**Background**

A small firm builds motion equipment to order for research groups and exhibitions. Its customers ask for a full-size bipedal humanoid robot that can act alone or be led. To lead it, a person stands in front of the robot on its feet, straps in and takes hold near its hands. Each machine goes to a single customer, whose own staff handle and service it. About 10 are needed a year.

**Goals**

- Walk on level indoor floors, and set each foot and hand at any position and angle within reach.
- Squat until the knees are bent 100°.
- Lift 5 kg with each arm, at least 700 mm from the shoulder.
- Look 25° up and down and 40° to each side, and see the room ahead in depth.
- Follow the pushes and turns of the leader's hands and feet.
- Work for half an hour on a charge; one person changes the batteries without tools.

**Constraints**

- Height at most 2,000 mm with the legs straight, for doorways. Mass at most 90 kg.
- 48 V DC supply that never rises above 60 V.
- A leader weighing up to 1,000 N may stand on one foot. The shoes are up to 115 mm wide at the ball and 80 mm at the heel; four fingers measure up to 85 mm across.
- The leader and a helper must each be able to stop all motion at once.
- When stopped or without power, the robot keeps its stance and holds its load.
- Between sessions it hangs from a stand by two shackles with 10 mm pins.
- Dry indoor use.

**Design reasoning**

**What the limits ask of the joints**

Placing a foot or a hand at any position and angle takes six axes per limb. With one at the waist and two in the neck, that makes 27.

I need masses before torques. My estimate is 29.6 kg for pelvis, torso and head, 24.7 kg per leg and 12 kg per arm: about 103 kg, already over the limit. I size the joints for that weight plus 10 kg of payload, not for the 90 kg I would like.

- Shoulder, arm straight out: (5 × 0.77 + 2.9 × 0.62 + 3.8 × 0.42 + 5.3 × 0.10) × 9.81 = 76 Nm.
- Elbow, forearm level: (5 × 0.46 + 2.9 × 0.31 + 1.9 × 0.20) × 9.81 = 35 Nm. The arm's yaw axis sees the same when the elbow is bent square.
- Hip roll on one leg: the trunk, arms and payload hang 150 mm to the side and the free leg 300 mm. (64 × 0.15 + 25 × 0.30) × 9.81 = about 168 Nm.
- Knee on one leg, bent 55°, weight over the ankle: 102 kg × 9.81 × 0.14 m = about 140 Nm.

The leader's weight stays out of these sums. It passes from pedal to foot plate to floor.

**A knee that bends away from the leader**

The leader's feet are ahead of the robot's ankles, on pedals centred 238 mm forward. At 55° of bend the knee stands 180 mm from the hip. A forward knee would push into the leader's legs, so mine bends backward.

A drive on the knee axis would be simplest and would give its full 140 Nm. But its drum is 92 mm in diameter and about 115 mm long with its cover, and it would put that bulk and mass at the knee. I set it 180 mm higher, in the thigh, with a 124 mm crank, a 198 mm link and a 113 mm arm on the shank. The price is leverage: 0.86 at 55°, so 120 Nm rated and 195 Nm peak, and only 0.42 at the straight end of its travel, where the load's lever is short too.

The crank pin is overhung. The link pulls hardest with the knee straight, 94.5 mm from the crank's axis: 229 Nm / 0.0945 m = 2.4 kN acts 17.5 mm from the pin's support, which bends the 12 mm pin to about 250 MPa. I make it in 42CrMo4 and the other pins in stainless 303.

**Two drives share each hip and ankle**

One drive per axis is the obvious hip, but 140 Nm does not hold 168 Nm. I lay two drives across each hip and connect them to the thigh by 114 mm cranks and ball-ended rods. Moving together they pitch it; moving against each other they roll it. In the standing pose the pair gives 200 Nm in pitch and 185 Nm in roll. At 229 Nm a rod carries up to 3.4 kN, as its lever on the crank's axis shrinks to 67 mm at −25° of pitch with 12° of roll. Taken at the M8 thread core over 172 mm, it buckles at about 5.5 kN.

The hip yaw drive sits above. Its reducer should not carry the leg's tilting moment, estimated at 490 Nm at worst and still to be tested. A 60 × 90 × 13 crossed roller bearing takes that: 24.3 kN × 37.5 mm = 910 Nm.

The ankle repeats the idea with two smaller drives in the shank, which keeps motors off the foot. In the same pose they give 74 Nm in pitch and 57 Nm in roll.

**Few kinds of drive**

Seventeen joints use coaxial modules: frameless motor, strain wave reducer, spring-applied brake, two encoders and driver in one turned housing. The large motor gives 1.25 Nm × 100 × 0.7 = 87 Nm, enough for the shoulder. At 160:1 it gives 140 Nm for knees and hip cranks. The medium module gives 38 Nm for arm yaw and wrist roll.

At the elbow a medium module would stick out 150 mm sideways and give 38 Nm. A flat motor beside the joint, with a 28:36 belt into a size 20 reducer, makes a case about 90 mm thick and gives 47 Nm. Wrist pitch and neck pitch use the same layout with size 14 reducers. Wrist pitch needs 9 Nm and has 14. Neck yaw is a bought hollow actuator.

**Touch, sight and stopping**

A six-axis force sensor sits under each pedal, rated 2,000 N, and under each grip. Two depth cameras and a wide-angle camera look out of the head bar.

Each grip has a red stop button for the leader, and the back has one for a helper. Any of them drops the contactors that feed the drives, and the brakes close. A shoulder brake holds 1.3 × 100 = 130 Nm, and a knee brake 1.3 × 160 × 0.86 = 179 Nm. Without brakes the head would nod, so both neck drives have one: 0.2 × 100 × 36 / 28 = 26 Nm in pitch and 3 Nm in yaw. Motors feed energy back when the robot lowers itself; above 57 V a chopper burns it in a resistor.

**Making ten a year**

Moulds and dies make no sense for ten machines. The skeleton is milled from block: 7075 for nearly all of the pelvis and legs, where the moments are largest, and 6061 for torso, neck, foot plates and pedals. Pockets need corner radii that a cutter can follow. Housings and rotor shafts are turned, then milled. The torso sides, tray and motor plates are flat so that they can be laser-cut, then drilled and bored. Covers are sintered PA12, mostly 2.5 to 3 mm thick, which allows hollow curved shapes without tooling. Bearings, reducers, motors, brakes, sensors, cameras and packs are bought.

**Cables, assembly and service**

One cable runs down each limb with 48 V and a CAN bus, 6 mm for a leg and 4.5 mm for an arm, with a branch to each driver. It passes through 8 mm tubes in the hollow shafts where it can, and in loops at waist, hip, knee, elbow, wrist and ankle.

Each coaxial drive is built and tested on the bench. The waist drive goes on the pelvis block, then one torso side, the shoulder block with the neck, the electronics tray and the other side. Each leg is finished aside and clamped between two pelvis plates. Head and arms follow. A belt case opens from outside and its motor slides back 3 mm to free the belt. The ankle belts are worse: they lie between the shank's sides, so one side must come off.

**Check against the brief**

- Height: met, about 1,920 of 2,000 mm with straight legs and the head turned and tipped to its highest.
- Mass: missed, about 103 kg against 90. The next savings must come from the drives and the thickest milled pieces.
- Foot and hand placement: met only in part. Each limb has six axes, but their ranges limit it. Hip roll narrows beyond −5° and 75° of pitch, down to ±3° at 108°, where a rod nears the hip cover. Ankle roll narrows near the ends of pitch. With the arm hanging, a grip can meet the hip, so the controller has to block that. Shielding the leader's fingers is missed: in the grip they are open to the hip and to the wrist's belt case. It takes a rigid bow on each grip plate, at the cost of some room beside both. Its shape has to be worked out with a hand in the grip and the wrist at the ends of its travel. More hip roll needs other rods and covers: can the buyer work with these ranges?
- Walking: to be tested. On one leg with payload, the rated ankle torque lets the weight move only about 67 mm fore and aft (74 Nm / 1,109 N) and 51 mm sideways, and not both at once, as two drives share the load. So it is at the hip: 168 of 185 Nm in roll leaves 200 × (1 − 168 / 185) = 18 Nm for pitch. How long a step runs above these ratings, and the heat from it, have to be worked out.
- Squat: met for range, 112° against 100°. Rising with payload goes over the knee's rated torque if the shanks lean 40° and the weight is 100 mm ahead of the ankles: 46 kg × 9.81 × 0.32 m = 144 Nm. So does standing on one bent leg. Both are for short spells, which the controller must limit, and heating is to be tested.
- Payload: met in torque at the shoulder, elbow and wrist pitch, on estimated masses: 76 of 87 Nm, 35 of 47 Nm and 9 of 14 Nm. It isn't shown at the arm's yaw, where 35 of 38 Nm is too tight for an estimate: the forearm and hand have to be weighed. Each arm ends in a round stub without a gripper, so a load has to hang in a sling until there is a holder for it. A sling can slide off a round stub, so two slots through its end leave a bar 8 mm wide and 7 mm thick. That is a closed eye for the sling's snap hook, no further out than the tip.
- Reach: met, 308 + 290 + 74 + 99 = 771 mm against 700 mm.
- Looking: met, ±30° and ±45° against ±25° and ±40°. Depth view ahead: provided; coverage to be tested.
- Following the leader: sensed at all four contacts; the control is to be tested.
- Leader's weight: met in force at the sensor, 1,000 of 2,000 N. Standing on the ball of the foot also tilts the sensor with 1,000 N × 0.085 m = 85 Nm, which is to be tested.
- Shoes and fingers: met. There is 120 mm between the toe lugs for 115 mm, 90 mm between the heel pivots' inner ends for 80 mm, and a 90 mm grip opening for 85 mm.
- Half an hour: to be tested. Two 48 V, 10 Ah packs hold 960 Wh, an average of 1.9 kW.
- Battery change: met. Each box has one thumb screw, four hooks and a plug.
- Voltage: to be tested under braking. At 57 V the chopper burns 57² / 4.7 = about 690 W, but its resistor is rated 50 W, so it can do that only in short bursts. With full packs or open contactors, braking at more than 60² / 4.7 = 766 W would pass 60 V, so the highest braking power has to be worked out. A thermal switch on the resistor opens the contactors at 100 °C; whether it trips soon enough at 14 times the rating is to be tested.
- Stopping and holding: provided for leader and helper; to be tested on the whole machine. Keeping its stance is missed in mid-step: stopped there, it can tip over with the leader. So it must walk in a rolling frame that reaches in from behind, below the head, with short slings to its two eyes. The frame and the eyes' strength in a fall have to be worked out, and the frame may not pass doorways.
- Stand: met. The two 11 mm eyes fit the pins. At the torso's back edge their centres would lie only 21 mm below the neck's belt cases, too little for an upright shackle. So they stand 16 mm behind the cases, on arms of the torso sides, and a shackle 22 mm wide passes with 5 mm to spare. Half the weight, 505 N at 52 mm, bends an arm 45 mm high and 6 mm thick to about 13 MPa. The robot hangs leaning forward, as its weight lies ahead of the eyes.
- Dry indoor use: met. The metal pieces of my own design are aluminium, stainless or coated steel. The large drives' caps have open breather holes, so water must stay away.

The model that follows has neither the bows nor the frame yet; they, the 13 kg of excess mass and the buyer's answer on the hip hold up its release.

design.py (build123d, millimetres) builds the pieces and their assembly, and ends with product, the parts list, where each made piece names the folder of its shop programs. Part 1 of 5:

FILE: design.py
import functools
import math
from collections import defaultdict
from contextlib import contextmanager
from dataclasses import dataclass, replace

from build123d import *


# ---------------------------------------------------------------- skeleton
HIP_X, HIP_Y = 150, 8                      # hip yaw axes
THIGH, SHANK, ANKLE_HEIGHT = 350, 345, 123  # the knee bends backward
HIP_YAW_Z, HIP_CRANK_Z = 266, 156          # over the hip centre
WAIST_Y, WAIST_Z = 28, 312                 # from the hip centres
CHEST_Y, CHEST_Z = -24, 430                # shoulder axis, from the waist output
SHOULDER_X, SHOULDER_REACH = 244, 70       # pitch output, and on to the roll axis
ROLL_FACE, ARM_YAW_Y, ARM_YAW_Z = -68, -2, -212
UPPER_ARM, FOREARM = 308, 290
STUB_X, WRIST_ROLL_Z = -57, -74
NECK_Y, NECK_Z = 23, 124                   # from the shoulder axis

# ---------------------------------------------------------------- pose, degrees
HIP_PITCH, KNEE_BEND, HIP_ROLL = 31, 55, 2.6
HIP_YAW = {1: 3, -1: 3}
ARM_POSE = {1: dict(pitch=6, roll=5, yaw=23, elbow=19, wrist=-16, turn=13),
            -1: dict(pitch=6, roll=3, yaw=-2, elbow=23, wrist=0, turn=20)}
NECK_PITCH, NECK_YAW = 5, 0

# ---------------------------------------------------------------- linkages
HIP_CRANK, HIP_ROD, HIP_CRANK_FACE, HIP_BALL_X = 114, 172, 22, 62
THIGH_BALL = (77, -78, 22)
KNEE_DRIVE, KNEE_FACE = (14, -170), 48
KNEE_CRANK, KNEE_LINK, KNEE_ROCKER = 124, 198, (-18, -112)
ANKLE_DRIVE, ANKLE_MOTOR, ANKLE_FACE = (47, -182), (47, -104), 51
ANKLE_CRANK, ANKLE_ROD = 73, 190
FOOT_BALL = (39, -74, -18)
BALL_HALF, ROD_EYE, ROD_GAP = 9, 36, 20    # rod end: half width, centre to its shank's end, centre to the rod's tip

# ---------------------------------------------------------------- drives inside
SHAFT_D, SHAFT_FLAT, SHAFT_BORE, TUBE_D, TUBE_BORE = 15, 7, 11, 10, 8
BOND, BEARING_PRESS, JOURNAL_PRESS = 0.04, 0.02, 0.01  # gap for retaining compound; interference of an outer ring (N7) and an inner one (k5)
CAP_BORE, BOARD_D, BOARD_CIRCLE, BOARD_T = 72, 68, 61, 1.6
BOARD_HOLE, BOARD_SCREW_HOLE, POWER_HOLE, PIN_HOLE = 9, 3, 3.2, 1.9
BRAKE_D, BRAKE_LONG, BRAKE_CIRCLE = 50, 14, 42
ENCODER_ROOM, TARGET_BORE, TARGET_T, TARGET_GAP, READER_FOOT = 9, 13.5, 1.5, 0.5, 2.4  # between brake and driver
FIT, PILOT_LONG, LEAD_IN = 0.04, 2.5, 0.5  # play of a pilot, its length, and the chamfer of a seat
MOTOR_D, MOTOR_CIRCLE, MOTOR_SHAFT, BRAKED_LONG = 60, 44, 8, 52
PULLEY_D, PINION_D, PULLEY_W, BELT_W, BELT_T = 33.6, 26, 9, 6, 1.6  # HTD 3M, 36 and 28 teeth
BELT_SLACK, BELT_PULL = 3, 1  # how far a motor slides in its slots, to take the belt off and to tension it
PLATE_T, WALL = 4, 2.5
LEG_CABLE, ARM_CABLE, BRANCH, LEAD = 6, 4.5, 4, 3  # a limb's cable with 48 V and CAN; its branch to a driver; a motor's or sensor's lead

PITCH = {2.5: 0.45, 3: 0.5, 4: 0.7, 5: 0.8, 6: 1, 8: 1.25}
CLEARANCE = {2.5: 2.9, 2.9: 3.4, 3: 3.4, 4: 4.5, 5: 5.5, 6: 6.6, 8: 9}
HEADS = {"ISO4762": {2.5: (4.5, 2.5, 2), 3: (5.5, 3, 2.5), 4: (7, 4, 3), 5: (8.5, 5, 4), 6: (10, 6, 5), 8: (13, 8, 6)},
         "ISO7380": {3: (5.7, 1.65, 2), 4: (7.6, 2.2, 2.5), 5: (9.5, 2.75, 3), 6: (10.5, 3.3, 4), 8: (14, 4.4, 5)},
         "ISO4026": {3: (3, 0, 1.5)}, "TAPPING": {2.9: (5.6, 2.4, 2)}}
BEARINGS = {"6700": (10, 15, 4, 12.2), "F6702": (15, 21, 4, 17.4), "6802": (15, 24, 5, 17.9), "6002": (15, 32, 9, 20.4), "6004": (20, 42, 12, 27),
            "6808": (40, 52, 7, 44.5), "CRBH6013": (60, 90, 13, 74)}  # bore, outside, width, inner ring
YAW_BEARING = "CRBH6013"  # crossed rollers between one-piece rings: it takes the leg's tilting moment off the hip yaw's reducer
RING_FLANGE_D, RING_FLANGE_T = 23, 0.8  # of the F6702
SNAP_RINGS = {"BR24": (24.8, 1, 1.1), "WR15": (14.4, 1.2, 1.3)}  # in front of a rotor bearing and behind it: the groove's diameter, the ring's thickness, the groove's width
SNAP_WIDE, SNAP_GAP, SNAP_PLAY = 1.75, 3, 0.04  # a ring's radial width, its opening, and its play to the bearing
DOWEL_PLAY = 0.02  # a dowel's hole is so much under size in one piece and over size in the other
ADD, CUT, KEEP = Mode.ADD, Mode.SUBTRACT, Mode.INTERSECT
WAYS = {"+x": (1, 0, 0), "-x": (-1, 0, 0), "+y": (0, 1, 0), "-y": (0, -1, 0), "+z": (0, 0, 1), "-z": (0, 0, -1)}
piece = functools.cache


# ================================================================ sketches and features
def polar(radius, angle, centre=(0, 0)):
    return centre[0] + radius * math.cos(math.radians(angle)), centre[1] + radius * math.sin(math.radians(angle))


def ring(diameter, count, start=0, centre=(0, 0)):
    return [polar(diameter / 2, start + 360 * k / count, centre) for k in range(count)]


def both(*points):
    """The points and their mirror images across the second axis."""
    return [*points, *[(-p[0], *p[1:]) for p in reversed(points) if p[0]]]


def joined(runs):
    """A face from runs of one point (a corner) or three (an arc), linked by lines."""
    edges = []
    for run, following in zip(runs, runs[1:] + runs[:1]):
        if len(run) == 3:
            edges.append(Edge.make_three_point_arc(*run))
        if (run[-1] - following[0]).length > 1e-5:
            edges.append(Edge.make_line(run[-1], following[0]))
    face = Face(Wire(edges))
    return face if face.normal_at().Z > 0 else -face


def outline(*corners, radius=0):
    """A polygon through (u, v) or (u, v, corner radius)."""
    points, runs = [Vector(c[0], c[1]) for c in corners], []
    for k, (p, corner) in enumerate(zip(points, corners)):
        r = corner[2] if len(corner) > 2 else radius
        a, b = (points[k - 1] - p).normalized(), (points[(k + 1) % len(points)] - p).normalized()
        half = math.acos(max(-1, min(1, a.dot(b)))) / 2
        runs.append([p + a * (r / math.tan(half)), p + (a + b).normalized() * (r / math.sin(half) - r), p + b * (r / math.tan(half))] if r else [p])
    return joined(runs)


def lobes(*circles):
    """A belt drawn anticlockwise round circles (u, v, r); a negative r is a hollow, 0 a corner."""
    headings = [math.atan2(b[1] - a[1], b[0] - a[0]) - math.asin((b[2] - a[2]) / math.dist(a[:2], b[:2])) for a, b in zip(circles, circles[1:] + circles[:1])]
    runs = []
    for (u, v, r), arrive, leave in zip(circles, headings[-1:] + headings[:-1], headings):
        turn = (leave - arrive) % math.tau if r > 0 else -((arrive - leave) % math.tau)
        runs.append([Vector(u + r * math.sin(arrive + turn * f), v - r * math.cos(arrive + turn * f)) for f in ((0, 0.5, 1) if r else (0,))])
    return joined(runs)


def disc(d, u=0, v=0):
    return Face(Wire.make_circle(d / 2, Plane((u, v, 0))))


def block(u0, u1, v0, v1, radius=0):
    return outline((u0, v0), (u1, v0), (u1, v1), (u0, v1), radius=radius)


def band(line, width, radius=0):
    """A strip of even width to the left of a polyline, its bends rounded."""
    points, far = [Vector(p) for p in line], []
    normals = [Vector(a.Y - b.Y, b.X - a.X).normalized() for a, b in zip(points, points[1:])]
    for p, n, m in zip(points, normals[:1] + normals, normals + normals[-1:]):
        bend = n.cross(m).Z
        far.append((p + (n + m) * (width / (1 + n.dot(m))), radius and abs(bend) > 1e-6 and radius - math.copysign(width, bend)))
    return outline(*[(p.X, p.Y, radius * (0 < k < len(points) - 1)) for k, p in enumerate(points)], *[(p.X, p.Y, r) for p, r in reversed(far)])


def arcs(circle, width, count, start, sweep):
    """Kidney-shaped pockets, evenly spaced on a circle."""
    def kidney(middle):
        a, b, r, w = middle - sweep / 2, middle + sweep / 2, circle / 2, width / 2
        tip = lambda angle, way: Vector(polar(w, angle + 90 * way, polar(r, angle)))
        outer, inner = ([Vector(polar(radius, t)) for t in (a, middle, b)] for radius in (r + w, r - w))
        return joined([outer, [outer[2], tip(b, 1), inner[2]], inner[::-1], [inner[0], tip(a, -1), outer[0]]])
    return [kidney(start + 360 * k / count) for k in range(count)]


def pair(*corners, radius=0):
    """An outline and its mirror image."""
    return [outline(*corners, radius=radius), outline(*[(-c[0], *c[1:]) for c in corners], radius=radius)]


def plane(axis, level):
    """Sketches across x read (y, z), across y (x, z), across z (x, y)."""
    return {"x": Plane.YZ.offset(level), "y": Plane.XZ.offset(-level), "z": Plane.XY.offset(level)}[axis]


def slab(sketch, axis, start, end, mode=ADD, bevel=(0, 0), at=Location()):
    """Extrudes one or more sketches along an axis; bevel: the chamfers at start and end."""
    way, solids = Vector(WAYS["+" + axis]), []
    for face in sketch if isinstance(sketch, list) else [sketch]:
        solid = Solid.extrude(plane(axis, start) * face, way * (end - start))
        for level, size in zip((start, end), bevel):
            if size:
                solid = solid.chamfer(size, None, [e for e in solid.edges() if all(abs(e.position_at(t).dot(way) - level) < 1e-4 for t in (0, 0.5))])
        solids.append(solid.moved(at))
    add(solids, mode=mode)


def boss(d, axis, start, end, u=0, v=0, mode=ADD, bevel=(0, 0), at=Location()):
    slab(disc(d, u, v), axis, start, end, mode, bevel, at)


def bore(d, axis, start, end, *points, at=Location()):
    slab([disc(d, *p) for p in points or [(0, 0)]], axis, start, end, CUT, at=at)


def seat(d, axis, mouth, floor, centre=(0, 0)):
    """A bore for a bearing or a drive, with a lead-in at its mouth."""
    bore(d, axis, mouth, floor, centre)
    inward = Vector(WAYS["+" + axis]) * (floor - mouth)
    add(Solid.make_cone(d / 2 + LEAD_IN, d / 2, LEAD_IN, Plane(plane(axis, mouth).from_local_coords(centre), z_dir=inward)), mode=CUT)


def half_section(*corners):
    return Plane.XZ * outline(*corners)


def sleeve(inner, outer, z0, z1):
    return half_section((inner / 2, z0), (outer / 2, z0), (outer / 2, z1), (inner / 2, z1))


def turned(section):
    with BuildPart() as part:
        revolve(section, Axis.Z)
    return part.part


def skin(axis, *rows, mode=ADD, ruled=True):
    """Lofts through (level, sketch) rows."""
    add(Solid.make_loft([(plane(axis, level) * face).outer_wire() for level, face in rows], ruled), mode=mode)


def mirrored(part):
    with BuildPart() as twin:
        add(part.mirror(Plane.YZ))
    return twin.part


def facing(way, level=0, u=0, v=0, spin=0):
    """A frame on that sketch plane whose z points along way; its y is up, or back if z is upright."""
    z, y = Vector(WAYS[way]), Vector(WAYS["+y" if way[1] == "z" else "+z"])
    return Plane(plane(way[1], level).from_local_coords((u, v)), y.cross(z), z).location * Rot(0, 0, spin)


@dataclass(frozen=True)
class Screws:
    """A set of like screws; each spot is under a head, with z pointing out."""
    d: float
    length: float
    spots: tuple
    kind: str = "ISO4762"

    @property
    def name(self):
        return f"{self.kind} {'M' * (self.kind != 'TAPPING')}{self.d:g}x{self.length:g}"

    def moved(self, frame):
        return replace(self, spots=tuple(frame * s for s in self.spots))

    def holes(self, d, top, bottom):
        add([Solid.make_cylinder(d / 2, top - bottom, Plane(s).offset(bottom)) for s in self.spots], mode=CUT)

    def tap(self, extra=0):
        """The threads, or the pilots of screws that cut their own."""
        self.holes(2.3 if self.kind == "TAPPING" else self.d, 0, -self.length - extra - math.ceil(3 * PITCH.get(self.d, 1)) / 2 - 0.5)

    def clear(self, sunk=0):
        """The clearance holes, with counterbores that reach `sunk` over the heads' seats."""
        self.holes(CLEARANCE[self.d], 0, -self.length)
        if sunk:
            self.holes(math.ceil(HEADS[self.kind][self.d][0] * 2 + 1) / 2 + 0.1, sunk, 0)


def screws(d, length, way, level, points, kind="ISO4762"):
    return Screws(d, length, tuple(facing(way, level, *p) for p in points), kind)


# ================================================================ standard parts
@piece
def make_screw(kind, d, length):
    head, high, key = HEADS[kind][d]
    crown = [(head / 2, high)] if kind == "ISO4762" else [(head / 2, high / 4), (head / 3, high)]
    with BuildPart() as screw:
        revolve(half_section((0, -length), (d / 2, -length), (d / 2, 0), *[(head / 2, 0), *crown] * bool(high), (0, high)), Axis.Z)
        slab(outline(*ring(key / math.cos(math.pi / 6), 6)), "z", high * 0.4 or -key, high, CUT)
    return screw.part


def bearing_seat(number):
    return BEARINGS[number][1] - BEARING_PRESS


def journal(number):
    return BEARINGS[number][0] + JOURNAL_PRESS


@piece
def make_bearing_ring(number, outer):
    inside, outside, wide, split = BEARINGS[number]
    with BuildPart() as race:
        revolve(sleeve(split + 0.1, outside, 0, wide) if outer else sleeve(inside, split, 0, wide), Axis.Z)
        if outer and number == "F6702":
            revolve(sleeve(outside - 1, RING_FLANGE_D, wide - RING_FLANGE_T, wide), Axis.Z)
    return race.part


@piece
def make_ring(inner, outer, long):
    return turned(sleeve(inner, outer, 0, long))


@piece
def make_snap_ring(name):
    groove, thick, _ = SNAP_RINGS[name]
    inner = groove - 2 * SNAP_WIDE if name == "BR24" else groove
    with BuildPart() as snap:
        revolve(sleeve(inner, inner + 2 * SNAP_WIDE, 0, thick), Axis.Z)
        slab(block(-SNAP_GAP / 2, SNAP_GAP / 2, 0, groove), "z", 0, thick, CUT)
    return snap.part


@piece
def make_dowel(d, long):
    r = d / 2
    return turned(half_section((0, 0), (r - 0.5, 0), (r, 1), (r, long - 1), (r - 0.5, long), (0, long)))


@piece
def make_lock_nut(d, corners, high):
    with BuildPart() as nut:
        slab(outline(*ring(corners, 6)), "z", 0, high)
        bore(d, "z", 0, high)
    return nut.part


@piece
def make_rod_end():
    """Wide-angle M8 rod end; its ball's axis is z, its shank runs along +y."""
    with BuildPart() as eye:
        boss(26, "z", -3.5, 3.5, bevel=(1, 1))
        slab(block(-5.5, 5.5, 8, 18), "z", -3, 3)
        boss(13, "y", 16, ROD_EYE, bevel=(2, 0.5))
        Sphere(9.55, mode=CUT)
        bore(8, "y", ROD_GAP - 3, ROD_EYE)
    return eye.part


@piece
def make_rod_ball():
    with BuildPart() as ball:
        Sphere(9.5, rotation=(0, 0, 90))
        slab(disc(30), "z", -BALL_HALF, BALL_HALF, KEEP)
        boss(10.5, "z", -BALL_HALF, BALL_HALF)
        bore(8.1, "z", -BALL_HALF, BALL_HALF)
    return ball.part


# ================================================================ drives: z is the axis, the output face is z = 0
@dataclass(frozen=True)
class Gear:
    """A hollow cup-type strain-wave set in its crossed roller bearing, without a mounting flange, as joint makers buy it; its sizes are generic"""
    size: int
    d: float
    long: float
    case_circle: float
    case_screw: float
    case_holes: tuple  # count, first angle
    out_d: float
    out_circle: float
    out_screw: float
    out_holes: tuple
    pilot: float
    grams: int

    @property
    def case_points(self):
        return ring(self.case_circle, *self.case_holes)

    @property
    def dowel_point(self):
        return 0, self.out_circle / 2

    def out_screws(self, length):
        """They stand 8 deep in the output."""
        return screws(self.out_screw, length, "+z", length - 8, ring(self.out_circle, *self.out_holes))

    def back_screws(self, length, plate=0):
        """From behind, through the case into the link."""
        return screws(self.case_screw, length, "-z", -self.long - plate, self.case_points)

    def take_output(self, frame, length, sunk, through):
        """Pilot, dowel hole, screw holes and cable bore of a link that sits on the output."""
        boss(self.pilot - FIT, "z", -PILOT_LONG, 0, bevel=(0.5, 0), at=frame)
        self.out_screws(length).moved(frame).clear(sunk)
        bore(DOWEL_HOLE, "z", 0, 6, self.dowel_point, at=frame)
        if through:
            bore(self.pilot - 5.5, "z", -PILOT_LONG, through, at=frame)


DOWEL_HOLE = 3 + DOWEL_PLAY
CUP_FLOOR, HUB_SUNK = -12, 2  # the output's inner face; how far the wave generator's hub ends inside the back
GEAR_25 = Gear(25, 88, 40, 77, 5, (6, 30), 64, 47, 6, (6, 0), 24, 1100)
GEAR_20 = Gear(20, 72, 36, 63, 4, (6, 30), 52, 38, 6, (4, 45), 20, 640)
GEAR_14 = Gear(14, 55, 25, 47, 3, (4, 0), 36, 25, 4, (4, 45), 14, 300)
RATIO, LEG_RATIO = 100, 160  # the knee and the hip cranks, which carry the body, are geared lower
REDUCERS = {(GEAR_25, RATIO): (140, 204), (GEAR_25, LEG_RATIO): (140, 229), (GEAR_20, RATIO): (64, 107), (GEAR_14, RATIO): (14, 36)}  # limits of the average and the peak torque, Nm


@dataclass(frozen=True)
class Drive:
    """A coaxial joint module: reducer, frameless motor, brake, two encoders and driver."""
    name: str
    gear: Gear
    d: float
    stator_d: float
    stator_long: float
    flange_d: float
    flange_z: tuple
    flange_circle: float
    flutes: tuple  # cutter, depth, where they end
    shoulder: float  # where the cap begins
    cap_end: float
    rear_d: float = 0  # where it is slimmer behind the flange

    @property
    def stator_z(self):
        return -self.gear.long - 2 - self.stator_long

    @property
    def bearing_z(self):
        return self.brake_z + SNAP_RINGS["WR15"][2]

    @property
    def bore_ring_z(self):
        return self.bearing_z + BEARINGS["6802"][2] + SNAP_PLAY

    @property
    def shaft_ring_z(self):
        return self.bearing_z - SNAP_PLAY - SNAP_RINGS["WR15"][1]

    @property
    def brake_z(self):
        return self.stator_z - 9

    @property
    def brake_back(self):
        return self.brake_z - BRAKE_LONG

    @property
    def target_z(self):
        """The shaft's shoulder for the motor's encoder ring."""
        return self.brake_back - READER_FOOT + TARGET_GAP + TARGET_T

    @property
    def end(self):
        return self.brake_back - ENCODER_ROOM

    @property
    def groove_z(self):
        return self.end + 4.5

    @property
    def cap_screw(self):
        """Opposite the port; its tip stands in the housing's groove, so the cap can be set to any angle."""
        return screws(3, 4, "-y", -CAP_BORE / 2 - 3, [(0, self.groove_z)], "ISO4026")

    @property
    def flange_screws(self):
        if self.rear_d:  # through the collar into the housing's shoulder
            return screws(4, 25, "-z", self.flange_z[1] - 16, ring(self.flange_circle, 12, 15))
        return screws(4, 16, "-z", self.flange_z[1], ring(self.flange_circle, 6, 30))

    @property
    def front_screws(self):
        """For a link that lies behind the flange."""
        return screws(4, 14, "+z", self.flange_z[0], ring(self.flange_circle, 6, 30))

    @property
    def case_screws(self):
        if not self.flange_d:
            return screws(4, 45, "+z", 2, self.gear.case_points)  # through the sleeve's lip
        return screws(self.gear.case_screw, 40 if self.gear is GEAR_25 else 35, "+z", -8, self.gear.case_points)

    @property
    def brake_screws(self):
        return screws(3, 8, "-z", self.brake_z - 3, ring(BRAKE_CIRCLE, 3, 90))

    def board_screws(self, length=8, over=0):
        return screws(2.5, length, "-z", self.end - BOARD_T - over, ring(BOARD_CIRCLE, 3, 90))


LARGE = Drive("Large", GEAR_25, 92, 68, 26, 114, (-46, -53), 103, (20, 6, -60), -79, -153)
MEDIUM = Drive("Medium", GEAR_20, 78, 52, 22, 94, (-70, -76), 86, (20, 2.5, -77), -83, -150)
WRIST = replace(MEDIUM, name="Wrist", flange_d=0, flutes=(16, 2.5, -66))
HIP = replace(LARGE, name="Hip", flange_d=LARGE.d, flange_z=(-46, -54), flange_circle=84, flutes=(16, 1.5, -72), shoulder=-91, cap_end=-116, rear_d=76)
READER_SCREWS = screws(2.5, 8, "+z", READER_FOOT + BOARD_T, ring(BRAKE_CIRCLE, 2))
LEAD_R, BUS_AT, BUS_LONG, BUS_HIGH, ENCODER_SOCKET = 27, (9, -27.5), 22, 5.2, (17, 17)  # where the leads meet the driver
LEAD_HIGH = 5  # of a branch that leaves sideways, over the driver's face
MOTOR_PADS = [(-LEAD_R - 0.5, 1 - 4.8 * k) for k in (-1, 0, 1)]
BUS_PINS = both((2.5, 0))
SEAT_PLAY = 0.06  # of a housing in its link


@piece
def make_gear_case(g):
    with BuildPart() as case:
        revolve(half_section((g.out_d / 2 + 0.05, -2), (g.d / 2 - 0.5, -2), (g.d / 2, -2.5), (g.d / 2, -g.long), (g.out_d / 2 + 0.05, -g.long)), Axis.Z)
        screws(g.case_screw, g.long, "+z", -8, g.case_points).clear(6)
    return case.part


@piece
def make_gear_output(g):
    r, way = g.out_d / 2, (TUBE_D + BOND) / 2
    with BuildPart() as output:
        revolve(half_section((way, -3), (g.pilot / 2, -3), (g.pilot / 2, 0), (r, 0), (r, 1 - g.long), (r - 1, 1 - g.long), (r - 1, CUP_FLOOR), (way, CUP_FLOOR)), Axis.Z)
        bore(BEARINGS["6700"][1] + BOND, "z", CUP_FLOOR, CUP_FLOOR + 4)  # a sliding seat for an input shaft's nose bearing
        bore(13.5, "z", CUP_FLOOR, CUP_FLOOR + 4.5)  # clears its inner ring
        bore(g.out_screw, "z", -10.5, 0, *ring(g.out_circle, *g.out_holes))
        bore(3 - DOWEL_PLAY, "z", -5, 0, g.dowel_point)
    return output.part


@piece
def make_wave_generator(g):
    r, hub = g.out_d / 2 - 1.05, (SHAFT_D + BOND) / 2
    with BuildPart() as wave:
        revolve(half_section((hub, -13), (11, -13), (11, 10 - g.long), (r, 10 - g.long), (r, HUB_SUNK - g.long), (hub, HUB_SUNK - g.long)), Axis.Z)
        slab(block(-4, 4, SHAFT_FLAT + BOND / 2, 9), "z", HUB_SUNK - g.long, -13)
    return wave.part


BEARING_BOSS = 31  # round the rotor's bearing and its snap ring


def housing_section(m):
    r, gear, top, low = m.d / 2, m.gear, *m.flange_z
    spigot, groove, race = (CAP_BORE - SEAT_PLAY) / 2, CAP_BORE / 2 - 1, bearing_seat("6802") / 2
    rear, floor, (snap, thick, wide) = m.rear_d / 2 or r, m.stator_z - 0.6, SNAP_RINGS["BR24"]
    flank = m.bore_ring_z + thick
    snap_groove = [(race, flank - wide), (snap / 2, flank - wide), (snap / 2, flank), (race, flank)]
    flange = [(r, top), (m.flange_d / 2, top)] * (m.flange_d > m.d) + [(m.flange_d / 2, low + 0.8), (m.flange_d / 2 - 0.8, low), (rear, low)] * bool(m.flange_d)
    return half_section((gear.d / 2 + 0.52, 5 - gear.long), (r - 0.5, 5 - gear.long), (r, 4.5 - gear.long), *flange,
                        (rear, m.shoulder), (spigot, m.shoulder), (spigot, m.groove_z + 2), (groove, m.groove_z + 2), (groove, m.groove_z - 2), (spigot, m.groove_z - 2), (spigot, m.end + 0.8), (spigot - 0.8, m.end),
                        (26.5, m.end), (26.5, m.brake_z), (11, m.brake_z), (11, m.bearing_z), (race, m.bearing_z), *snap_groove, (race, floor - 0.4), (race + 0.4, floor), (m.stator_d / 2 - 2, floor),
                        (m.stator_d / 2 - 2, m.stator_z), (m.stator_d / 2 + 0.02, m.stator_z), (m.stator_d / 2 + 0.02, -gear.long - 0.5), (m.stator_d / 2 + 0.52, -gear.long),
                        (gear.d / 2 + 0.02, -gear.long), (gear.d / 2 + 0.02, 4.5 - gear.long))


@piece
def make_housing(m):
    (cutter, deep, flute_end), (count, first) = m.flutes, m.gear.case_holes
    with BuildPart() as housing:
        revolve(housing_section(m), Axis.Z)
        bore(cutter, "z", m.shoulder, flute_end, *ring((m.rear_d or m.d) + cutter - 2 * deep, 12, 15))  # the flutes run out at the back
        if not m.rear_d:
            slab(arcs((m.d + m.stator_d) / 2 - 2, 6.4 if m is LARGE else 8.4, count, first + 180 / count, 360 / count - 28), "z", max(flute_end + 2, m.stator_z), -m.gear.long, CUT)
        slab(arcs(52, 12.4, 3, 30, 72), "z", m.end, m.brake_z, CUT)
        slab(disc(m.stator_d - 4) - disc(BEARING_BOSS), "z", m.stator_z - 2, m.stator_z, CUT)  # room for the windings
        bore(8.5, "z", m.brake_z, m.stator_z, (LEAD_R - 1.5, 0))  # motor leads
        if m.rear_d:
            m.flange_screws.tap(4)
        elif m.flange_d:
            m.flange_screws.clear()
        m.case_screws.tap()
        m.brake_screws.tap(2)
        m.board_screws().tap()
    return housing.part


CAP_PORT, PORT_D, BRANCH_PORT = 16, 9, 7  # the cable port's distance from the cap's end, and its size; the port of a branch


def cap_section(m):
    start, end, r = m.shoulder, m.cap_end, CAP_BORE / 2
    if m is LARGE:
        outside = [(43.5, start - 9), (43.5, start), (46, start), (46, start - 12), (39, start - 12), (39, -113), (46, -113)]
        inside = [(44, end + 2), (44, -115), (r, -115), (r, start - 9)]
    else:
        seams = [p for z in (-108, end + 9) for p in ((39, z), (38.4, z), (38.4, z - 1.5), (39, z - 1.5))]
        outside = [(r + 0.6, start), (39, start), *seams]
        inside = [(r, end + 2), (r, start - 0.6)]
    return half_section(*outside, (m.d / 2, end + 1.5), (m.d / 2 - 1.5, end), (PORT_D / 2, end), (PORT_D / 2, end + 2), *inside)


@piece
def make_cap(m):
    with BuildPart() as cap:
        revolve(cap_section(m), Axis.Z)
        bore(PORT_D, "y", 0, m.d, (0, m.cap_end + CAP_PORT))  # cable port
        m.cap_screw.holes(3, 1, -4)
        if m is LARGE:
            for way, start in (("x", 40), ("x", -50), ("y", 40), ("y", -50)):
                bore(3.2, way, start, start + 10, (0, m.cap_end + 6))  # breather holes
    return cap.part


ROTOR_BORE, ROTOR_LAND = 22, 4


def rotor_shaft_section(m):
    r, land, hub, spigot, end = journal("6802") / 2, ROTOR_BORE / 2 - 0.02, HUB_SUNK - m.gear.long, (TARGET_BORE - BOND) / 2, m.target_z - TARGET_T
    front, back = -m.gear.long - 4 - ROTOR_LAND, m.stator_z + 3 + ROTOR_LAND
    relief = [(land, front), (SHAFT_D / 2, front), (SHAFT_D / 2, back), (land, back)]  # the rotor is bonded on a land at each of its ends
    snap, _, wide = SNAP_RINGS["WR15"]
    snap_groove = [(r, m.shaft_ring_z + wide), (snap / 2, m.shaft_ring_z + wide), (snap / 2, m.shaft_ring_z), (r, m.shaft_ring_z)]
    return half_section((SHAFT_BORE / 2, -18), (r - 0.5, -18), (r, -19), (r, hub), (8.7, hub), (8.7, -m.gear.long - 2), (land - 0.5, -m.gear.long - 2), (land, -m.gear.long - 2.5), *relief, (land, m.stator_z + 3), (13, m.stator_z + 3),
                        (13, m.stator_z), (8.7, m.stator_z), (8.7, m.bearing_z + 5), (r, m.bearing_z + 5), *snap_groove, (r, m.target_z + 0.6), (r - 0.3, m.target_z), (spigot, m.target_z), (spigot, end + 0.3), (spigot - 0.3, end), (SHAFT_BORE / 2, end))


@piece
def make_rotor_shaft(m):
    with BuildPart() as shaft:
        revolve(rotor_shaft_section(m), Axis.Z)
        slab(block(-5, 5, SHAFT_FLAT, SHAFT_D), "z", m.end, m.brake_z + 1, CUT)  # it drives the brake's hub
        slab(block(-5, 5, SHAFT_FLAT, SHAFT_D), "z", HUB_SUNK - m.gear.long, 0, CUT)  # and this one the wave generator
    return shaft.part


def tube_length(m):
    """From the output's pilot to the lip of its encoder ring."""
    return -3 - m.brake_back + READER_FOOT + BOARD_T + TARGET_GAP + 1


@piece
def make_brake_body():
    """Spring-applied; it stands on z = 0."""
    with BuildPart() as brake:
        revolve(half_section((16.1, 0), (BRAKE_D / 2, 0), (BRAKE_D / 2, BRAKE_LONG), (9, BRAKE_LONG), (9, 4.2), (16.1, 4.2)), Axis.Z)
        screws(3, 8, "+z", 3, ring(BRAKE_CIRCLE, 3, 90)).clear(BRAKE_LONG)
        READER_SCREWS.moved(Pos(0, 0, BRAKE_LONG)).tap()
    return brake.part


@piece
def make_brake_hub():
    with BuildPart() as hub:
        revolve(sleeve(SHAFT_D + BOND, 32, 0, 4), Axis.Z)
        slab(block(-4, 4, SHAFT_FLAT + BOND / 2, 10), "z", 0, 4)
    return hub.part


@piece
def make_stator(m):
    inner, outer = m.stator_d * 0.31 + 0.5, m.stator_d / 2
    return turned(half_section((inner, 0), (outer - 0.5, 0), (outer, 0.5), (outer, m.stator_long), (inner, m.stator_long)))


@piece
def make_encoder_reader():
    """Inductive, with a set of coils on each face and a screen between them; it stands on z = 0."""
    with BuildPart() as reader:
        revolve(sleeve(16, 48.5, READER_FOOT, READER_FOOT + BOARD_T), Axis.Z)
        slab([disc(5.5, s.position.X, s.position.Y) for s in READER_SCREWS.spots], "z", 0, READER_FOOT)
        READER_SCREWS.clear()
    return reader.part


@piece
def make_output_target():
    """Its lip lies on the cable tube's end, at z = 0."""
    grip = (TUBE_D + BOND) / 2
    return turned(half_section((grip, -3), (6.5, -3), (6.5, -1), (17, -1), (17, TARGET_T - 1), (TUBE_BORE / 2, TARGET_T - 1), (TUBE_BORE / 2, 0), (grip, 0)))


@piece
def make_bus_connector():
    """A side-entry XT30 socket with its plug in; the driver's face is z = 0."""
    with BuildPart() as pair_of:
        slab(block(-5.1, 5.1, 0, BUS_HIGH, 0.8), "y", 3, BUS_LONG - 3)
        slab(block(-4.4, 4.4, 0.4, BUS_HIGH - 0.4, 1.5), "y", BUS_LONG - 3, BUS_LONG)
        slab([disc(PIN_HOLE - 0.1, *p) for p in BUS_PINS], "z", -BOARD_T - 1, 3.5)
        slab([disc(1.2, u, BUS_HIGH / 2) for u, _ in BUS_PINS], "y", 0, 3)
    return pair_of.part


@piece
def make_grommet(hole, cable, long):
    """Its flange lies on z = 0."""
    r, way = hole / 2, cable / 2
    return turned(half_section((way, -long), (r - 0.3, -long), (r + 0.05, 0.5 - long), (r + 0.05, 0), (r + 1.5, 0), (r + 1.5, 1.5), (way, 1.5)))


CLIP_REACH, CLIP_T = 9, 1.2
CLIP_SCREW = screws(4, 8, "+z", CLIP_T, [(0, 0)], "ISO7380")


@piece
def make_cable_clip(cable):
    """A P-clip on z = 0; the cable runs along y."""
    r = cable / 2 + CLIP_T
    with BuildPart() as clip:
        boss(2 * r, "y", -4.5, 4.5, CLIP_REACH, r)
        slab(block(-5, CLIP_REACH + 1, -4.5, 4.5, 1), "z", 0, CLIP_T - 0.1)
        boss(8.6, "z", 0, CLIP_T)
        bore(cable, "y", -5, 5, (CLIP_REACH, r))
        CLIP_SCREW.clear()
    return clip.part


@piece
def make_driver_board():
    with BuildPart() as board:
        boss(BOARD_D, "z", 0, BOARD_T)
        bore(BOARD_HOLE, "z", 0, BOARD_T)
        bore(BOARD_SCREW_HOLE, "z", 0, BOARD_T, *ring(BOARD_CIRCLE, 3, 90))
        bore(1.6, "z", 0, BOARD_T, *MOTOR_PADS)
        bore(PIN_HOLE, "z", 0, BOARD_T, *BUS_PINS, at=Pos(*BUS_AT))
    return board.part


# ================================================================ belt drives: the motor lies toward +y
@dataclass(frozen=True)
class BeltDrive:
    name: str
    gear: Gear
    span: float
    hub: float       # radius of the case at the joint
    waist: float     # its half width half way
    motor_long: float
    pod_angle: float  # of the motor's pod, off the belt's line
    pod_long: float
    port: float      # where the branch enters the pod
    lid_spots: tuple  # radius and angle of its lid's screws

    @property
    def back(self):
        return -self.gear.long

    @property
    def pulley_z(self):
        return pulley_level(self.gear)

    @property
    def seam(self):
        return round(0.6 * self.back)

    @property
    def lead_z(self):
        return self.pod_top + POD_BOARD_Z - BOARD_T - LEAD_HIGH

    @property
    def pod_top(self):
        return self.back + self.motor_long + 19

    @property
    def case_screws(self):
        return self.gear.back_screws(*((45, PLATE_T) if self.gear is GEAR_20 else (35, PLATE_T)))

    @property
    def motor_screws(self):
        return screws(4, 10, "-z", self.back - PLATE_T, ring(MOTOR_CIRCLE, 4, 0, (0, self.span)))

    @property
    def cover_screws(self):
        return screws(2.9, 16, "+z", self.back + 4, both(polar(self.hub - 7, -50), (25, self.span - 44)), "TAPPING")

    @property
    def lid_screws(self):
        return screws(2.9, 9.5, "+z", -3.5, [polar(*spot) for spot in self.lid_spots], "TAPPING")

    @property
    def lid_at(self):
        return Pos(0, self.span, self.pod_top)

    @property
    def port_at(self):
        return Pos(0, self.span, self.lead_z) * Rot(0, 0, self.port) * facing("+x", 38.5)

    @property
    def board_at(self):
        """The driver is turned by thirds, so that its plug points to the port."""
        return self.lid_at * Rot(0, 0, 120 * round((self.port - 90) / 120))

    def outline(self, inset=0):
        middle, hollow = 0.5 * self.span + 8, 100
        return lobes((0, 0, self.hub - inset), (self.waist + hollow, middle, -hollow - inset), (0, self.span, 40 - inset), (-self.waist - hollow, middle, -hollow - inset))

    def pod(self, inset=0):
        """About the motor's axis."""
        return lobes((*polar(self.pod_long, self.pod_angle - 90), 27 - inset), (0, 0, 39 - inset))


ELBOW_BELT = BeltDrive("Elbow", GEAR_20, 150, 48, 33.5, BRAKED_LONG, -44, 78, -42, ((42, -158), (90, -127)))
WRIST_BELT = BeltDrive("Wrist", GEAR_14, 150, 44, 34, BRAKED_LONG, 0, 20, 70, ((39.7, -90),))
NECK_BELT = BeltDrive("Neck", GEAR_14, 115.5, 42, 37, BRAKED_LONG, 0, 20, 180, WRIST_BELT.lid_spots)
ELBOW_BELT_ANGLE, WRIST_BELT_ANGLE, NECK_BELT_ANGLE = 44, 30, 128  # back from upright
SHELL_FACE = -6.5  # a case's inner face, just clear of its link
LID_T, LID_PLUG, POD_BOARD_Z = 5, 7, -8  # from a pod's top
POD_BOARD_SCREWS = screws(2.9, 8, "-z", POD_BOARD_Z - BOARD_T, ring(BOARD_CIRCLE, 3, 90), "TAPPING")


def slide_slot(d, u, v):
    return lobes((u, v - BELT_SLACK, d / 2), (u, v + BELT_PULL, d / 2))


def motor_slots(u, v):
    """For a flat motor's pilot and screws."""
    return [slide_slot(20.2, u, v), *[slide_slot(CLEARANCE[4], *p) for p in ring(MOTOR_CIRCLE, 4, 0, (u, v))]]


@piece
def make_belt_plate(b):
    with BuildPart() as plate:
        slab(b.outline(WALL + 0.5), "z", b.back - PLATE_T, b.back)
        bore(bearing_seat("F6702"), "z", b.back - PLATE_T, b.back)
        slab(motor_slots(0, b.span), "z", b.back - PLATE_T, b.back, CUT)
        slab(block(-18, 18, b.gear.d / 2 + 6, b.span - 36, 8), "z", b.back - PLATE_T, b.back, CUT)
        for fixing in (b.case_screws, b.cover_screws):
            fixing.clear()
    return plate.part


@piece
def make_belt_shell(b):
    """The dark inner half of a belt case, with the pod that holds motor and driver."""
    seam, top, motor = b.seam + 0.3, b.pod_top, Pos(0, b.span)
    lid_screws = b.lid_screws.moved(b.lid_at)
    with BuildPart() as shell:
        slab(b.outline(1), "z", seam, SHELL_FACE, bevel=(0, 1))
        slab(b.pod(0.5), "z", seam + 0.5, top - LID_T, at=motor)
        slab(b.outline(1 + WALL), "z", seam, SHELL_FACE - WALL, CUT)
        slab(b.pod(3.2), "z", seam + 3, top, CUT, at=motor)
        bore(71, "z", seam, top, at=motor)
        slab([disc(10, s.position.X, s.position.Y) for s in lid_screws.spots], "z", seam + 1, top - LID_PLUG)
        for s in b.cover_screws.spots:
            in_pod = (motor * b.pod(5)).is_inside((s.position.X, s.position.Y, 0))
            boss(8.6, "z", b.back, top - LID_PLUG - 0.5 if in_pod else SHELL_FACE - 1, s.position.X, s.position.Y)
            if in_pod:
                slab(block(-13, 0, -2, 2), "z", seam + 1, seam + 16, at=Pos(s.position.X, s.position.Y))
        bore(b.gear.d + 0.6, "z", b.back, 0)
        bore(BRANCH_PORT, "z", -6, 2, at=b.port_at)
        b.cover_screws.clear(top - b.back)
        lid_screws.tap()
    return shell.part


@piece
def make_pod_lid(b):
    """z = 0 is its top; the driver hangs under it and comes out with it."""
    with BuildPart() as lid:
        slab(b.pod(0.5), "z", 0.2 - LID_T, 0, bevel=(0, 4))
        slab(b.pod(3.5), "z", -LID_PLUG, -1, bevel=(0.5, 0))
        bore(66, "z", -LID_PLUG, -WALL)
        slab([disc(7, *p) for p in ring(BOARD_CIRCLE, 3, 90)], "z", POD_BOARD_Z, -2)
        bore(26, "z", -1, 0, (0, 4))
        if b is ELBOW_BELT:
            b.cover_screws.moved(b.lid_at.inverse()).holes(6.6, b.pod_top - b.back, 0)
        b.lid_screws.clear(4)
        POD_BOARD_SCREWS.holes(2.3, 0, -8.5)
    return lid.part


def belt_crown(b):
    floor = b.pulley_z - 2
    return (floor + 3, b.outline()), (floor - 1.5, b.outline(4)), (floor - 3.5, b.outline(16))


@piece
def make_belt_cover(b):
    floor = b.pulley_z - 2
    with BuildPart() as cover:
        skin("z", (b.seam, b.outline()), *belt_crown(b))
        skin("z", (b.seam, b.outline(WALL)), (floor + 3, b.outline(WALL)), (floor, b.outline(5)), mode=CUT)
        slab([disc(7.5, s.position.X, s.position.Y) for s in b.cover_screws.spots], "z", floor - 0.5, b.back - PLATE_T)
        b.cover_screws.holes(2.3, -4, -17)
    return cover.part


def pulley_level(gear):
    return -gear.long - PLATE_T - 1 - PULLEY_W


def input_shaft_section(gear):
    """Its nose runs in the reducer's output, its other journal in the plate next to the pulley."""
    r, nose, hub, race, end = journal("F6702") / 2, journal("6700") / 2, HUB_SUNK - gear.long, RING_FLANGE_T - gear.long, pulley_level(gear)
    return half_section((3, CUP_FLOOR + 3.7), (nose - 0.3, CUP_FLOOR + 3.7), (nose, CUP_FLOOR + 3.2), (nose, CUP_FLOOR), (6, CUP_FLOOR), (6, -14), (r - 0.5, -14), (r, -15),
                        (r, hub), (8.6, hub), (8.6, race), (r, race), (r, end + 1), (r - 0.5, end), (3, end))


INPUT_SHAFTS = {"Elbow": GEAR_20, "Wrist": GEAR_14}  # the ankles take the elbow's, the neck the wrist's


@piece
def make_input_shaft(name):
    gear = INPUT_SHAFTS[name]
    end = pulley_level(gear)
    with BuildPart() as shaft:
        revolve(input_shaft_section(gear), Axis.Z)
        slab(block(-5, 5, SHAFT_FLAT, SHAFT_D), "z", end, end + PULLEY_W, CUT)  # the pulley drives it
        slab(block(-5, 5, SHAFT_FLAT, SHAFT_D), "z", HUB_SUNK - gear.long, 0, CUT)  # and this one the wave generator
    return shaft.part


@piece
def make_pulley(d, hole, flat=0):
    r = d / 2
    with BuildPart() as pulley:
        revolve(half_section((hole / 2, 0), (r + 2, 0), (r + 2, 0.7), (r, 0.7), (r, PULLEY_W - 0.7), (r + 2, PULLEY_W - 0.7), (r + 2, PULLEY_W), (hole / 2, PULLEY_W)), Axis.Z)
        if flat:
            slab(block(-4, 4, flat, hole), "z", 0, PULLEY_W)
    return pulley.part


@piece
def make_belt(span):
    edge = (PULLEY_W - BELT_W) / 2
    with BuildPart() as belt:
        slab(lobes((0, 0, PULLEY_D / 2 + BELT_T), (0, span, PINION_D / 2 + BELT_T)), "z", edge, edge + BELT_W)
        slab(lobes((0, 0, PULLEY_D / 2), (0, span, PINION_D / 2)), "z", edge, edge + BELT_W, CUT)
    return belt.part


@piece
def make_flat_motor(long):
    """Its face is z = 0, its shaft points to -z."""
    with BuildPart() as motor:
        boss(MOTOR_D, "z", 0, long, bevel=(0, 2))
        boss(20, "z", -2, 0)
        bore(MOTOR_SHAFT + 0.1, "z", -2, long - 6)
        bore(4, "z", 0, 8, *ring(MOTOR_CIRCLE, 4))
    return motor.part


@piece
def make_flat_motor_shaft():
    with BuildPart() as shaft:
        boss(MOTOR_SHAFT, "z", -14, 30)
        slab(block(-4, 4, 3.5, 5), "z", -14, -5, CUT)
    return shaft.part


# ================================================================ pelvis: the origin lies between the hip centres
ARM_HALF, PELVIS_PLATE_T, PELVIS_Z, PELVIS_HALF, PELVIS_BOLTS_X = 24, 8, 256, 20, 50
HIP_YAW_AT = facing("-z", HIP_YAW_Z)
WAIST_AT = facing("-z", WAIST_Z, 0, WAIST_Y)
HIP_PLATE_Z = (204, 224)
PELVIS_CAGE_POINTS = [p for x in (-PELVIS_BOLTS_X, PELVIS_BOLTS_X) for p in ring(30, 8, 0, (x, PELVIS_Z))]
PELVIS_SCREWS = screws(4, 10, "-y", -ARM_HALF - 3.5, PELVIS_CAGE_POINTS)
PELVIS_BLOCK_SCREWS = screws(5, 12, "-y", -ARM_HALF - 3, both((12, PELVIS_Z - 12), (12, PELVIS_Z + 12)))
HALF_TURN = Rot(0, 0, 180)
SLIDING_SEAT, YAW_BEARING_WIDE = BEARINGS[YAW_BEARING][1] + BOND, BEARINGS[YAW_BEARING][2]
YAW_SHOULDERS = (68, 82)  # of the CRBH6013's inner and outer ring


@piece
def make_pelvis_block():
    top = PELVIS_Z + PELVIS_HALF
    with BuildPart() as part:
        slab(outline(*both((29, -ARM_HALF, 2), (29, ARM_HALF, 14))), "z", PELVIS_Z - PELVIS_HALF, top)
        boss(78, "z", top, WAIST_Z, 0, WAIST_Y, bevel=(0, 1.5))
        GEAR_25.take_output(WAIST_AT, 35, 60, 30)
        slab(block(-24, 24, -14, 14, 8.1), "z", PELVIS_Z - PELVIS_HALF, top - 4, CUT)  # two of the counterbores and all eight threads open into it
        for turn in (Location(), HALF_TURN):
            PELVIS_BLOCK_SCREWS.moved(turn).tap()
    return part.part


@piece
def make_pelvis_plate():
    with BuildPart() as plate:
        slab(outline(*both((73, PELVIS_Z - PELVIS_HALF + 0.5, 19), (73, PELVIS_Z + PELVIS_HALF - 0.5, 10))), "y", -ARM_HALF - PELVIS_PLATE_T, -ARM_HALF, bevel=(0.6, 0))
        bore(13, "y", -40, 0, *both((PELVIS_BOLTS_X, PELVIS_Z)))
        PELVIS_SCREWS.clear(5)
        PELVIS_BLOCK_SCREWS.clear(6)
    return plate.part


@piece
def make_hip_cage():
    """About the hip yaw axis; its arm reaches to the pelvis block along -x."""
    low, top, end = HIP_PLATE_Z[1] + 2, HIP_YAW_Z - LARGE.flange_z[0], 29 - HIP_X
    with BuildPart() as cage:
        slab(lobes((0, 0, 59), (-68, ARM_HALF + 14, -14), (end, ARM_HALF, 0), (end, -ARM_HALF, 0), (-68, -ARM_HALF - 14, -14)), "z", low, top)
        slab(outline((70, low), (70, top), (-64, top, 8), (-88, PELVIS_Z + 19, 9), (end - 1, PELVIS_Z + 19), (end - 1, PELVIS_Z - 20), (-86, PELVIS_Z - 20, 8), (-76, PELVIS_Z - 11, 7), (-64, low, 8)), "y", -60, 60, KEEP)
        slab(outline((48, low + 24), (48, top - 10), (-57, top - 10), (-77, low + 44), (-62, low + 24), radius=9), "y", -60, 60, CUT)
        seat(LARGE.d + SEAT_PLAY, "z", top, low + 40)
        seat(SLIDING_SEAT, "z", low, low + YAW_BEARING_WIDE + 1)  # 1 deeper than the bearing, which is bonded where the reducer puts it
        bore(YAW_SHOULDERS[1], "z", low, low + 21)
        bore(73, "z", low, low + 24)
        bore(13, "y", -30, 30, (PELVIS_BOLTS_X - HIP_X, PELVIS_Z))
        LARGE.flange_screws.moved(HIP_YAW_AT).tap()
        for turn in (Location(), HALF_TURN):
            PELVIS_SCREWS.moved(Pos(-HIP_X, 0, 0) * turn).tap()
    return cage.part


# ================================================================ hip: the origin is the hip centre
COLLAR_X, CHEEK_X, CHEEK_R = (76, 92), (38, 54), 28
HIP_DRIVE_AT = facing("-x", HIP_CRANK_FACE, 0, HIP_CRANK_Z)
CHEEK_SCREWS = screws(8, 20, "+x", COLLAR_X[1] - 8, both((17, 214)))
CHEEK_DOWELS, LEG_DOWEL, LEG_DOWEL_HALF = both((32, 214)), 8, 8  # they take the leg's weight and torque
HIP_COVER_SCREWS = screws(3, 10, "+x", CHEEK_X[1] + 3, both((16, 33)))
HIP_CAP_SCREWS = HIP.board_screws(12, 4)
HIP_PORT_AT = Rot(0, 0, 160) * facing("+x", MEDIUM.d / 2, 0, HIP.end - BOARD_T - LEAD_HIGH)
HIP_CLIP_AT = facing("-z", HIP_PLATE_Z[0], 0, 48)
ROLL_SPAN = 52  # from the hip centre to the thigh's two lugs

@piece
def make_hip_plate():
    low, top = HIP_PLATE_Z
    with BuildPart() as plate:
        slab(disc(116), "z", low, top)
        slab(block(-COLLAR_X[0], COLLAR_X[0], -40, 40), "z", low, top)
        fillet([e for e in plate.edges().filter_by(Axis.Z) if 30 < abs(e.center().X) < 50], 14)
        boss(YAW_SHOULDERS[0], "z", top, top + 2)
        boss(BEARINGS[YAW_BEARING][0] - BOND, "z", top, top + 2 + YAW_BEARING_WIDE)  # the inner ring is bonded on, as a milled journal holds no press fit
        boss(59, "z", top, HIP_YAW_Z, bevel=(0, 0.8))
        slab(arcs(86, 20, 2, 0, 132), "z", low, top - 4, CUT)
        GEAR_25.take_output(HIP_YAW_AT, 25, 50, 70)
        bore(31, "z", low, HIP_YAW_Z - 8)
        CLIP_SCREW.moved(HIP_CLIP_AT).tap()
        for turn in (Location(), HALF_TURN):
            CHEEK_SCREWS.moved(turn).tap()
            bore(LEG_DOWEL - DOWEL_PLAY, "x", COLLAR_X[0] - LEG_DOWEL_HALF - 1, COLLAR_X[0], *CHEEK_DOWELS, at=turn)
    return plate.part


@piece
def make_hip_cheek():
    top, step = HIP_PLATE_Z[1], HIP_CRANK_Z - 49
    with BuildPart() as cheek:
        slab(lobes((0, 0, CHEEK_R), (90, 74, -60), (0, HIP_CRANK_Z, 49), (60, 204, -20), (40, top, 0), (-40, top, 0), (-60, 204, -20), (0, HIP_CRANK_Z, 49), (-90, 74, -60)), "x", CHEEK_X[0], COLLAR_X[1])
        slab(outline((COLLAR_X[0], top + 1), (COLLAR_X[1] + 1, top + 1), (COLLAR_X[1] + 1, step - 8), (CHEEK_X[1], 61, 12), (CHEEK_X[1], -40), (CHEEK_X[0] - 1, -40), (CHEEK_X[0] - 1, 79), (50, step, 6), (COLLAR_X[0], step, 5.1)), "y", -60, 60, KEEP)
        slab(block(-23, 23, 41, 80, 8.1), "x", 43, 100, CUT)  # under the cover
        slab(block(-23, 23, 60, step - 6, 8.1), "x", 53, 100, CUT)
        seat(HIP.rear_d + SEAT_PLAY, "x", COLLAR_X[0], 100, (0, HIP_CRANK_Z))
        seat(bearing_seat("6004"), "x", CHEEK_X[0], CHEEK_X[0] + 12)
        bore(36, "x", *CHEEK_X)
        CHEEK_SCREWS.clear(9)
        bore(LEG_DOWEL + DOWEL_PLAY, "x", *COLLAR_X, *CHEEK_DOWELS)
        HIP.flange_screws.moved(HIP_DRIVE_AT).clear()
        HIP_COVER_SCREWS.tap(9)
    return cheek.part


def hip_cover_row(x, half):
    return outline((CHEEK_X[1] + 0.4, -half, 1), (x, -half, min(half, x - CHEEK_X[1]) * 0.8), (x, half, min(half, x - CHEEK_X[1]) * 0.8), (CHEEK_X[1] + 0.4, half, 1))


@piece
def make_hip_cover():
    rows = [(-36, 84, 10), (-30, 95, 13.5), (-8, 97.5, 27), (8, 99, 32), (48, 126, 37), (72, 136, 40), (106, 134, 42)]  # z, x, half depth; the low end tapers to pass the rod
    with BuildPart() as cover:
        skin("z", *[(z, hip_cover_row(x, half)) for z, x, half in rows])
        skin("z", *[(z + WALL * (z < -32) + (z > 100), outline((40, -half + WALL, 1), (x - WALL, -half + WALL, min(half, x - CHEEK_X[1]) * 0.75), (x - WALL, half - WALL, min(half, x - CHEEK_X[1]) * 0.75), (40, half - WALL, 1))) for z, x, half in rows], mode=CUT)
        slab(block(-33, 33, 27, 39), "x", CHEEK_X[1], CHEEK_X[1] + 3)
        slab(outline((40, 45), (COLLAR_X[1] + 7, 101), (COLLAR_X[1] + 7, 120), (40, 120)), "y", -60, 60, CUT)
        HIP_COVER_SCREWS.clear(80)
    return cover.part


def hip_cap_side():
    """The faceted end of a hip drive's cap, in the drive's (y, z)."""
    return [(42, HIP.cap_end + 11), (18, HIP.cap_end), (-42, HIP.cap_end)]


@piece
def make_hip_cap():
    start, board = HIP.shoulder, HIP.end - BOARD_T
    with BuildPart() as cap:
        boss(MEDIUM.d, "z", HIP.cap_end, start)
        slab(outline((42, start), *hip_cap_side(), (-42, start)), "x", -40, 40, KEEP)
        with BuildPart(mode=Mode.PRIVATE) as hollow:
            boss(CAP_BORE + 0.8, "z", HIP.cap_end, start)
            slab(Pos(0, WALL) * outline((42, start), *hip_cap_side(), (-42, start)), "x", -40, 40, KEEP)
        add(hollow.part, mode=CUT)
        for x, y in ring(BOARD_CIRCLE, 3, 90):
            boss(8, "z", HIP.cap_end + (7.5 if y > 0 else 1), board, x, y)
        HIP_CAP_SCREWS.clear(30)
        bore(3.2, "z", HIP.cap_end, board, *both((24, 22), (27, 4), (17, -28)))
        bore(BRANCH_PORT, "z", -5, 1, at=HIP_PORT_AT)  # cable port
    return cap.part


@piece
def make_hip_cap_plate():
    with BuildPart() as plate:
        slab(band(hip_cap_side(), 1.5), "x", -30, 30)
        slab(outline(*both((8, -36), (13, -24), (13, 19), (8, 26))), "z", -120, -90, KEEP)
    return plate.part


@piece
def make_hip_crank():
    """On the drive's output; its arm runs along +y, and its pin points back along the drive."""
    with BuildPart() as crank:
        slab(lobes((0, 0, 36), (-2, 59, 42), (0, HIP_CRANK, 12.5), (-24, 67, -34)), "z", 0, 16, bevel=(0, 2))
        boss(23, "z", HIP_CRANK_FACE + BALL_HALF - HIP_BALL_X, 0, 0, HIP_CRANK, bevel=(3, 0))
        bore(61, "z", 8, 16)
        GEAR_25.take_output(Location(), 16, 0, 16)
        HIP_CRANK_BOLT.tap()
    return crank.part


HIP_CRANK_BOLT = screws(8, 35, "-z", HIP_CRANK_FACE - BALL_HALF - HIP_BALL_X, [(0, HIP_CRANK)])
ROLL_SHAFT_D, ROLL_SHAFT_R = 26, 13.035  # the cross is shrunk on
HIP_PIN_R, ANKLE_PIN_R = journal("6004") / 2, journal("6002") / 2
HIP_CROSS_SECTION = half_section((0, -18), (6, -18), (6, -50), (9.5, -50), (HIP_PIN_R, -49), (HIP_PIN_R, -38), (13, -38), (13, -33), (18, -33), (30, -17, 28), (30, 17, 28), (18, 33), (13, 33), (13, 38),
                                 (HIP_PIN_R, 38), (HIP_PIN_R, 49), (9.5, 50), (6, 50), (6, 18), (0, 18))
ROLL_SHAFT_SECTION = half_section((6, -64), (9.5, -64), (HIP_PIN_R, -63), (HIP_PIN_R, -ROLL_SPAN), (12.5, -ROLL_SPAN), (ROLL_SHAFT_R, 1.5 - ROLL_SPAN), (ROLL_SHAFT_R, 26), (19, 26), (19, 44), (13, 50), (13, ROLL_SPAN), (HIP_PIN_R, ROLL_SPAN), (HIP_PIN_R, 63), (9.5, 64), (6, 64))


@piece
def make_hip_cross():
    """z is the pitch axis, y the roll axis."""
    with BuildPart() as cross:
        revolve(HIP_CROSS_SECTION, Axis.Z)
        slab([block(-40, 40, -40, -26), block(-40, 40, 26, 40)], "z", -34, 34, CUT)
        bore(ROLL_SHAFT_D, "y", -30, 30)
    return cross.part


def rod_threads(centres):
    """Where a rod's two threads begin and end."""
    long = centres - 2 * ROD_GAP
    return (0, 24), (long, long - 24)


def rod_section(centres):
    long = centres - 2 * ROD_GAP
    return half_section((0, 0), (3.2, 0), (4, 0.8), (4, long - 0.8), (3.2, long), (0, long))


# ================================================================ thigh: the origin is the hip centre, y the roll axis
THIGH_HALF, KNEE_LUG, FORK_HALF = 42, 28, 44
KNEE_AT = facing("+x", KNEE_FACE, *KNEE_DRIVE)
LUG_POINTS, LUG_DOWELS = both((14, -60), (14, -82)), [(0, -57), (0, -84)]  # the dowels take the hip's torque
YOKE_SCREWS = screws(5, 20, "-y", -ROLL_SPAN - 10, LUG_POINTS)
LUG_SCREWS = screws(5, 20, "+y", ROLL_SPAN + 10, LUG_POINTS)
YOKE_BOLTS = [screws(8, 35, way, sign * (THIGH_BALL[0] + BALL_HALF), [THIGH_BALL[1:]]) for way, sign in (("+x", 1), ("-x", -1))]
PAD_SCREWS = screws(3, 10, "-y", -91, both((34, -8)))
KNEE_COVER_SCREWS = screws(3, 8, "-x", -THIGH_HALF - 3, [(-13, -250), (25, -250), (2, -288)])
KNEE_PORT_AT = KNEE_AT * Rot(0, 0, 50) * facing("+x", 40.6, 0, LARGE.end - BOARD_T - LEAD_HIGH)
THIGH_CLIP_AT = facing("+y", KNEE_DRIVE[0] + 64, 8, KNEE_DRIVE[1])
THIGH_POCKET = outline((-47.5, -194), (-22, -224), (14, -235), (50, -227), (37, -252, 40), (28, -282, 60), (23, -328), (-19, -328), (-22, -305, 40), radius=8.1)


def thigh_outline(grow=0):
    front = -ROLL_SPAN - grow
    return lobes((front, -48, 0), (60 - ROLL_SPAN, -196, 60 + grow), (-62, -322, grow - 38), (0, -THIGH, 26), (128, -296, -96), (*KNEE_DRIVE, 64), (ROLL_SPAN + 20, -106, -20), (ROLL_SPAN, -48, 0))
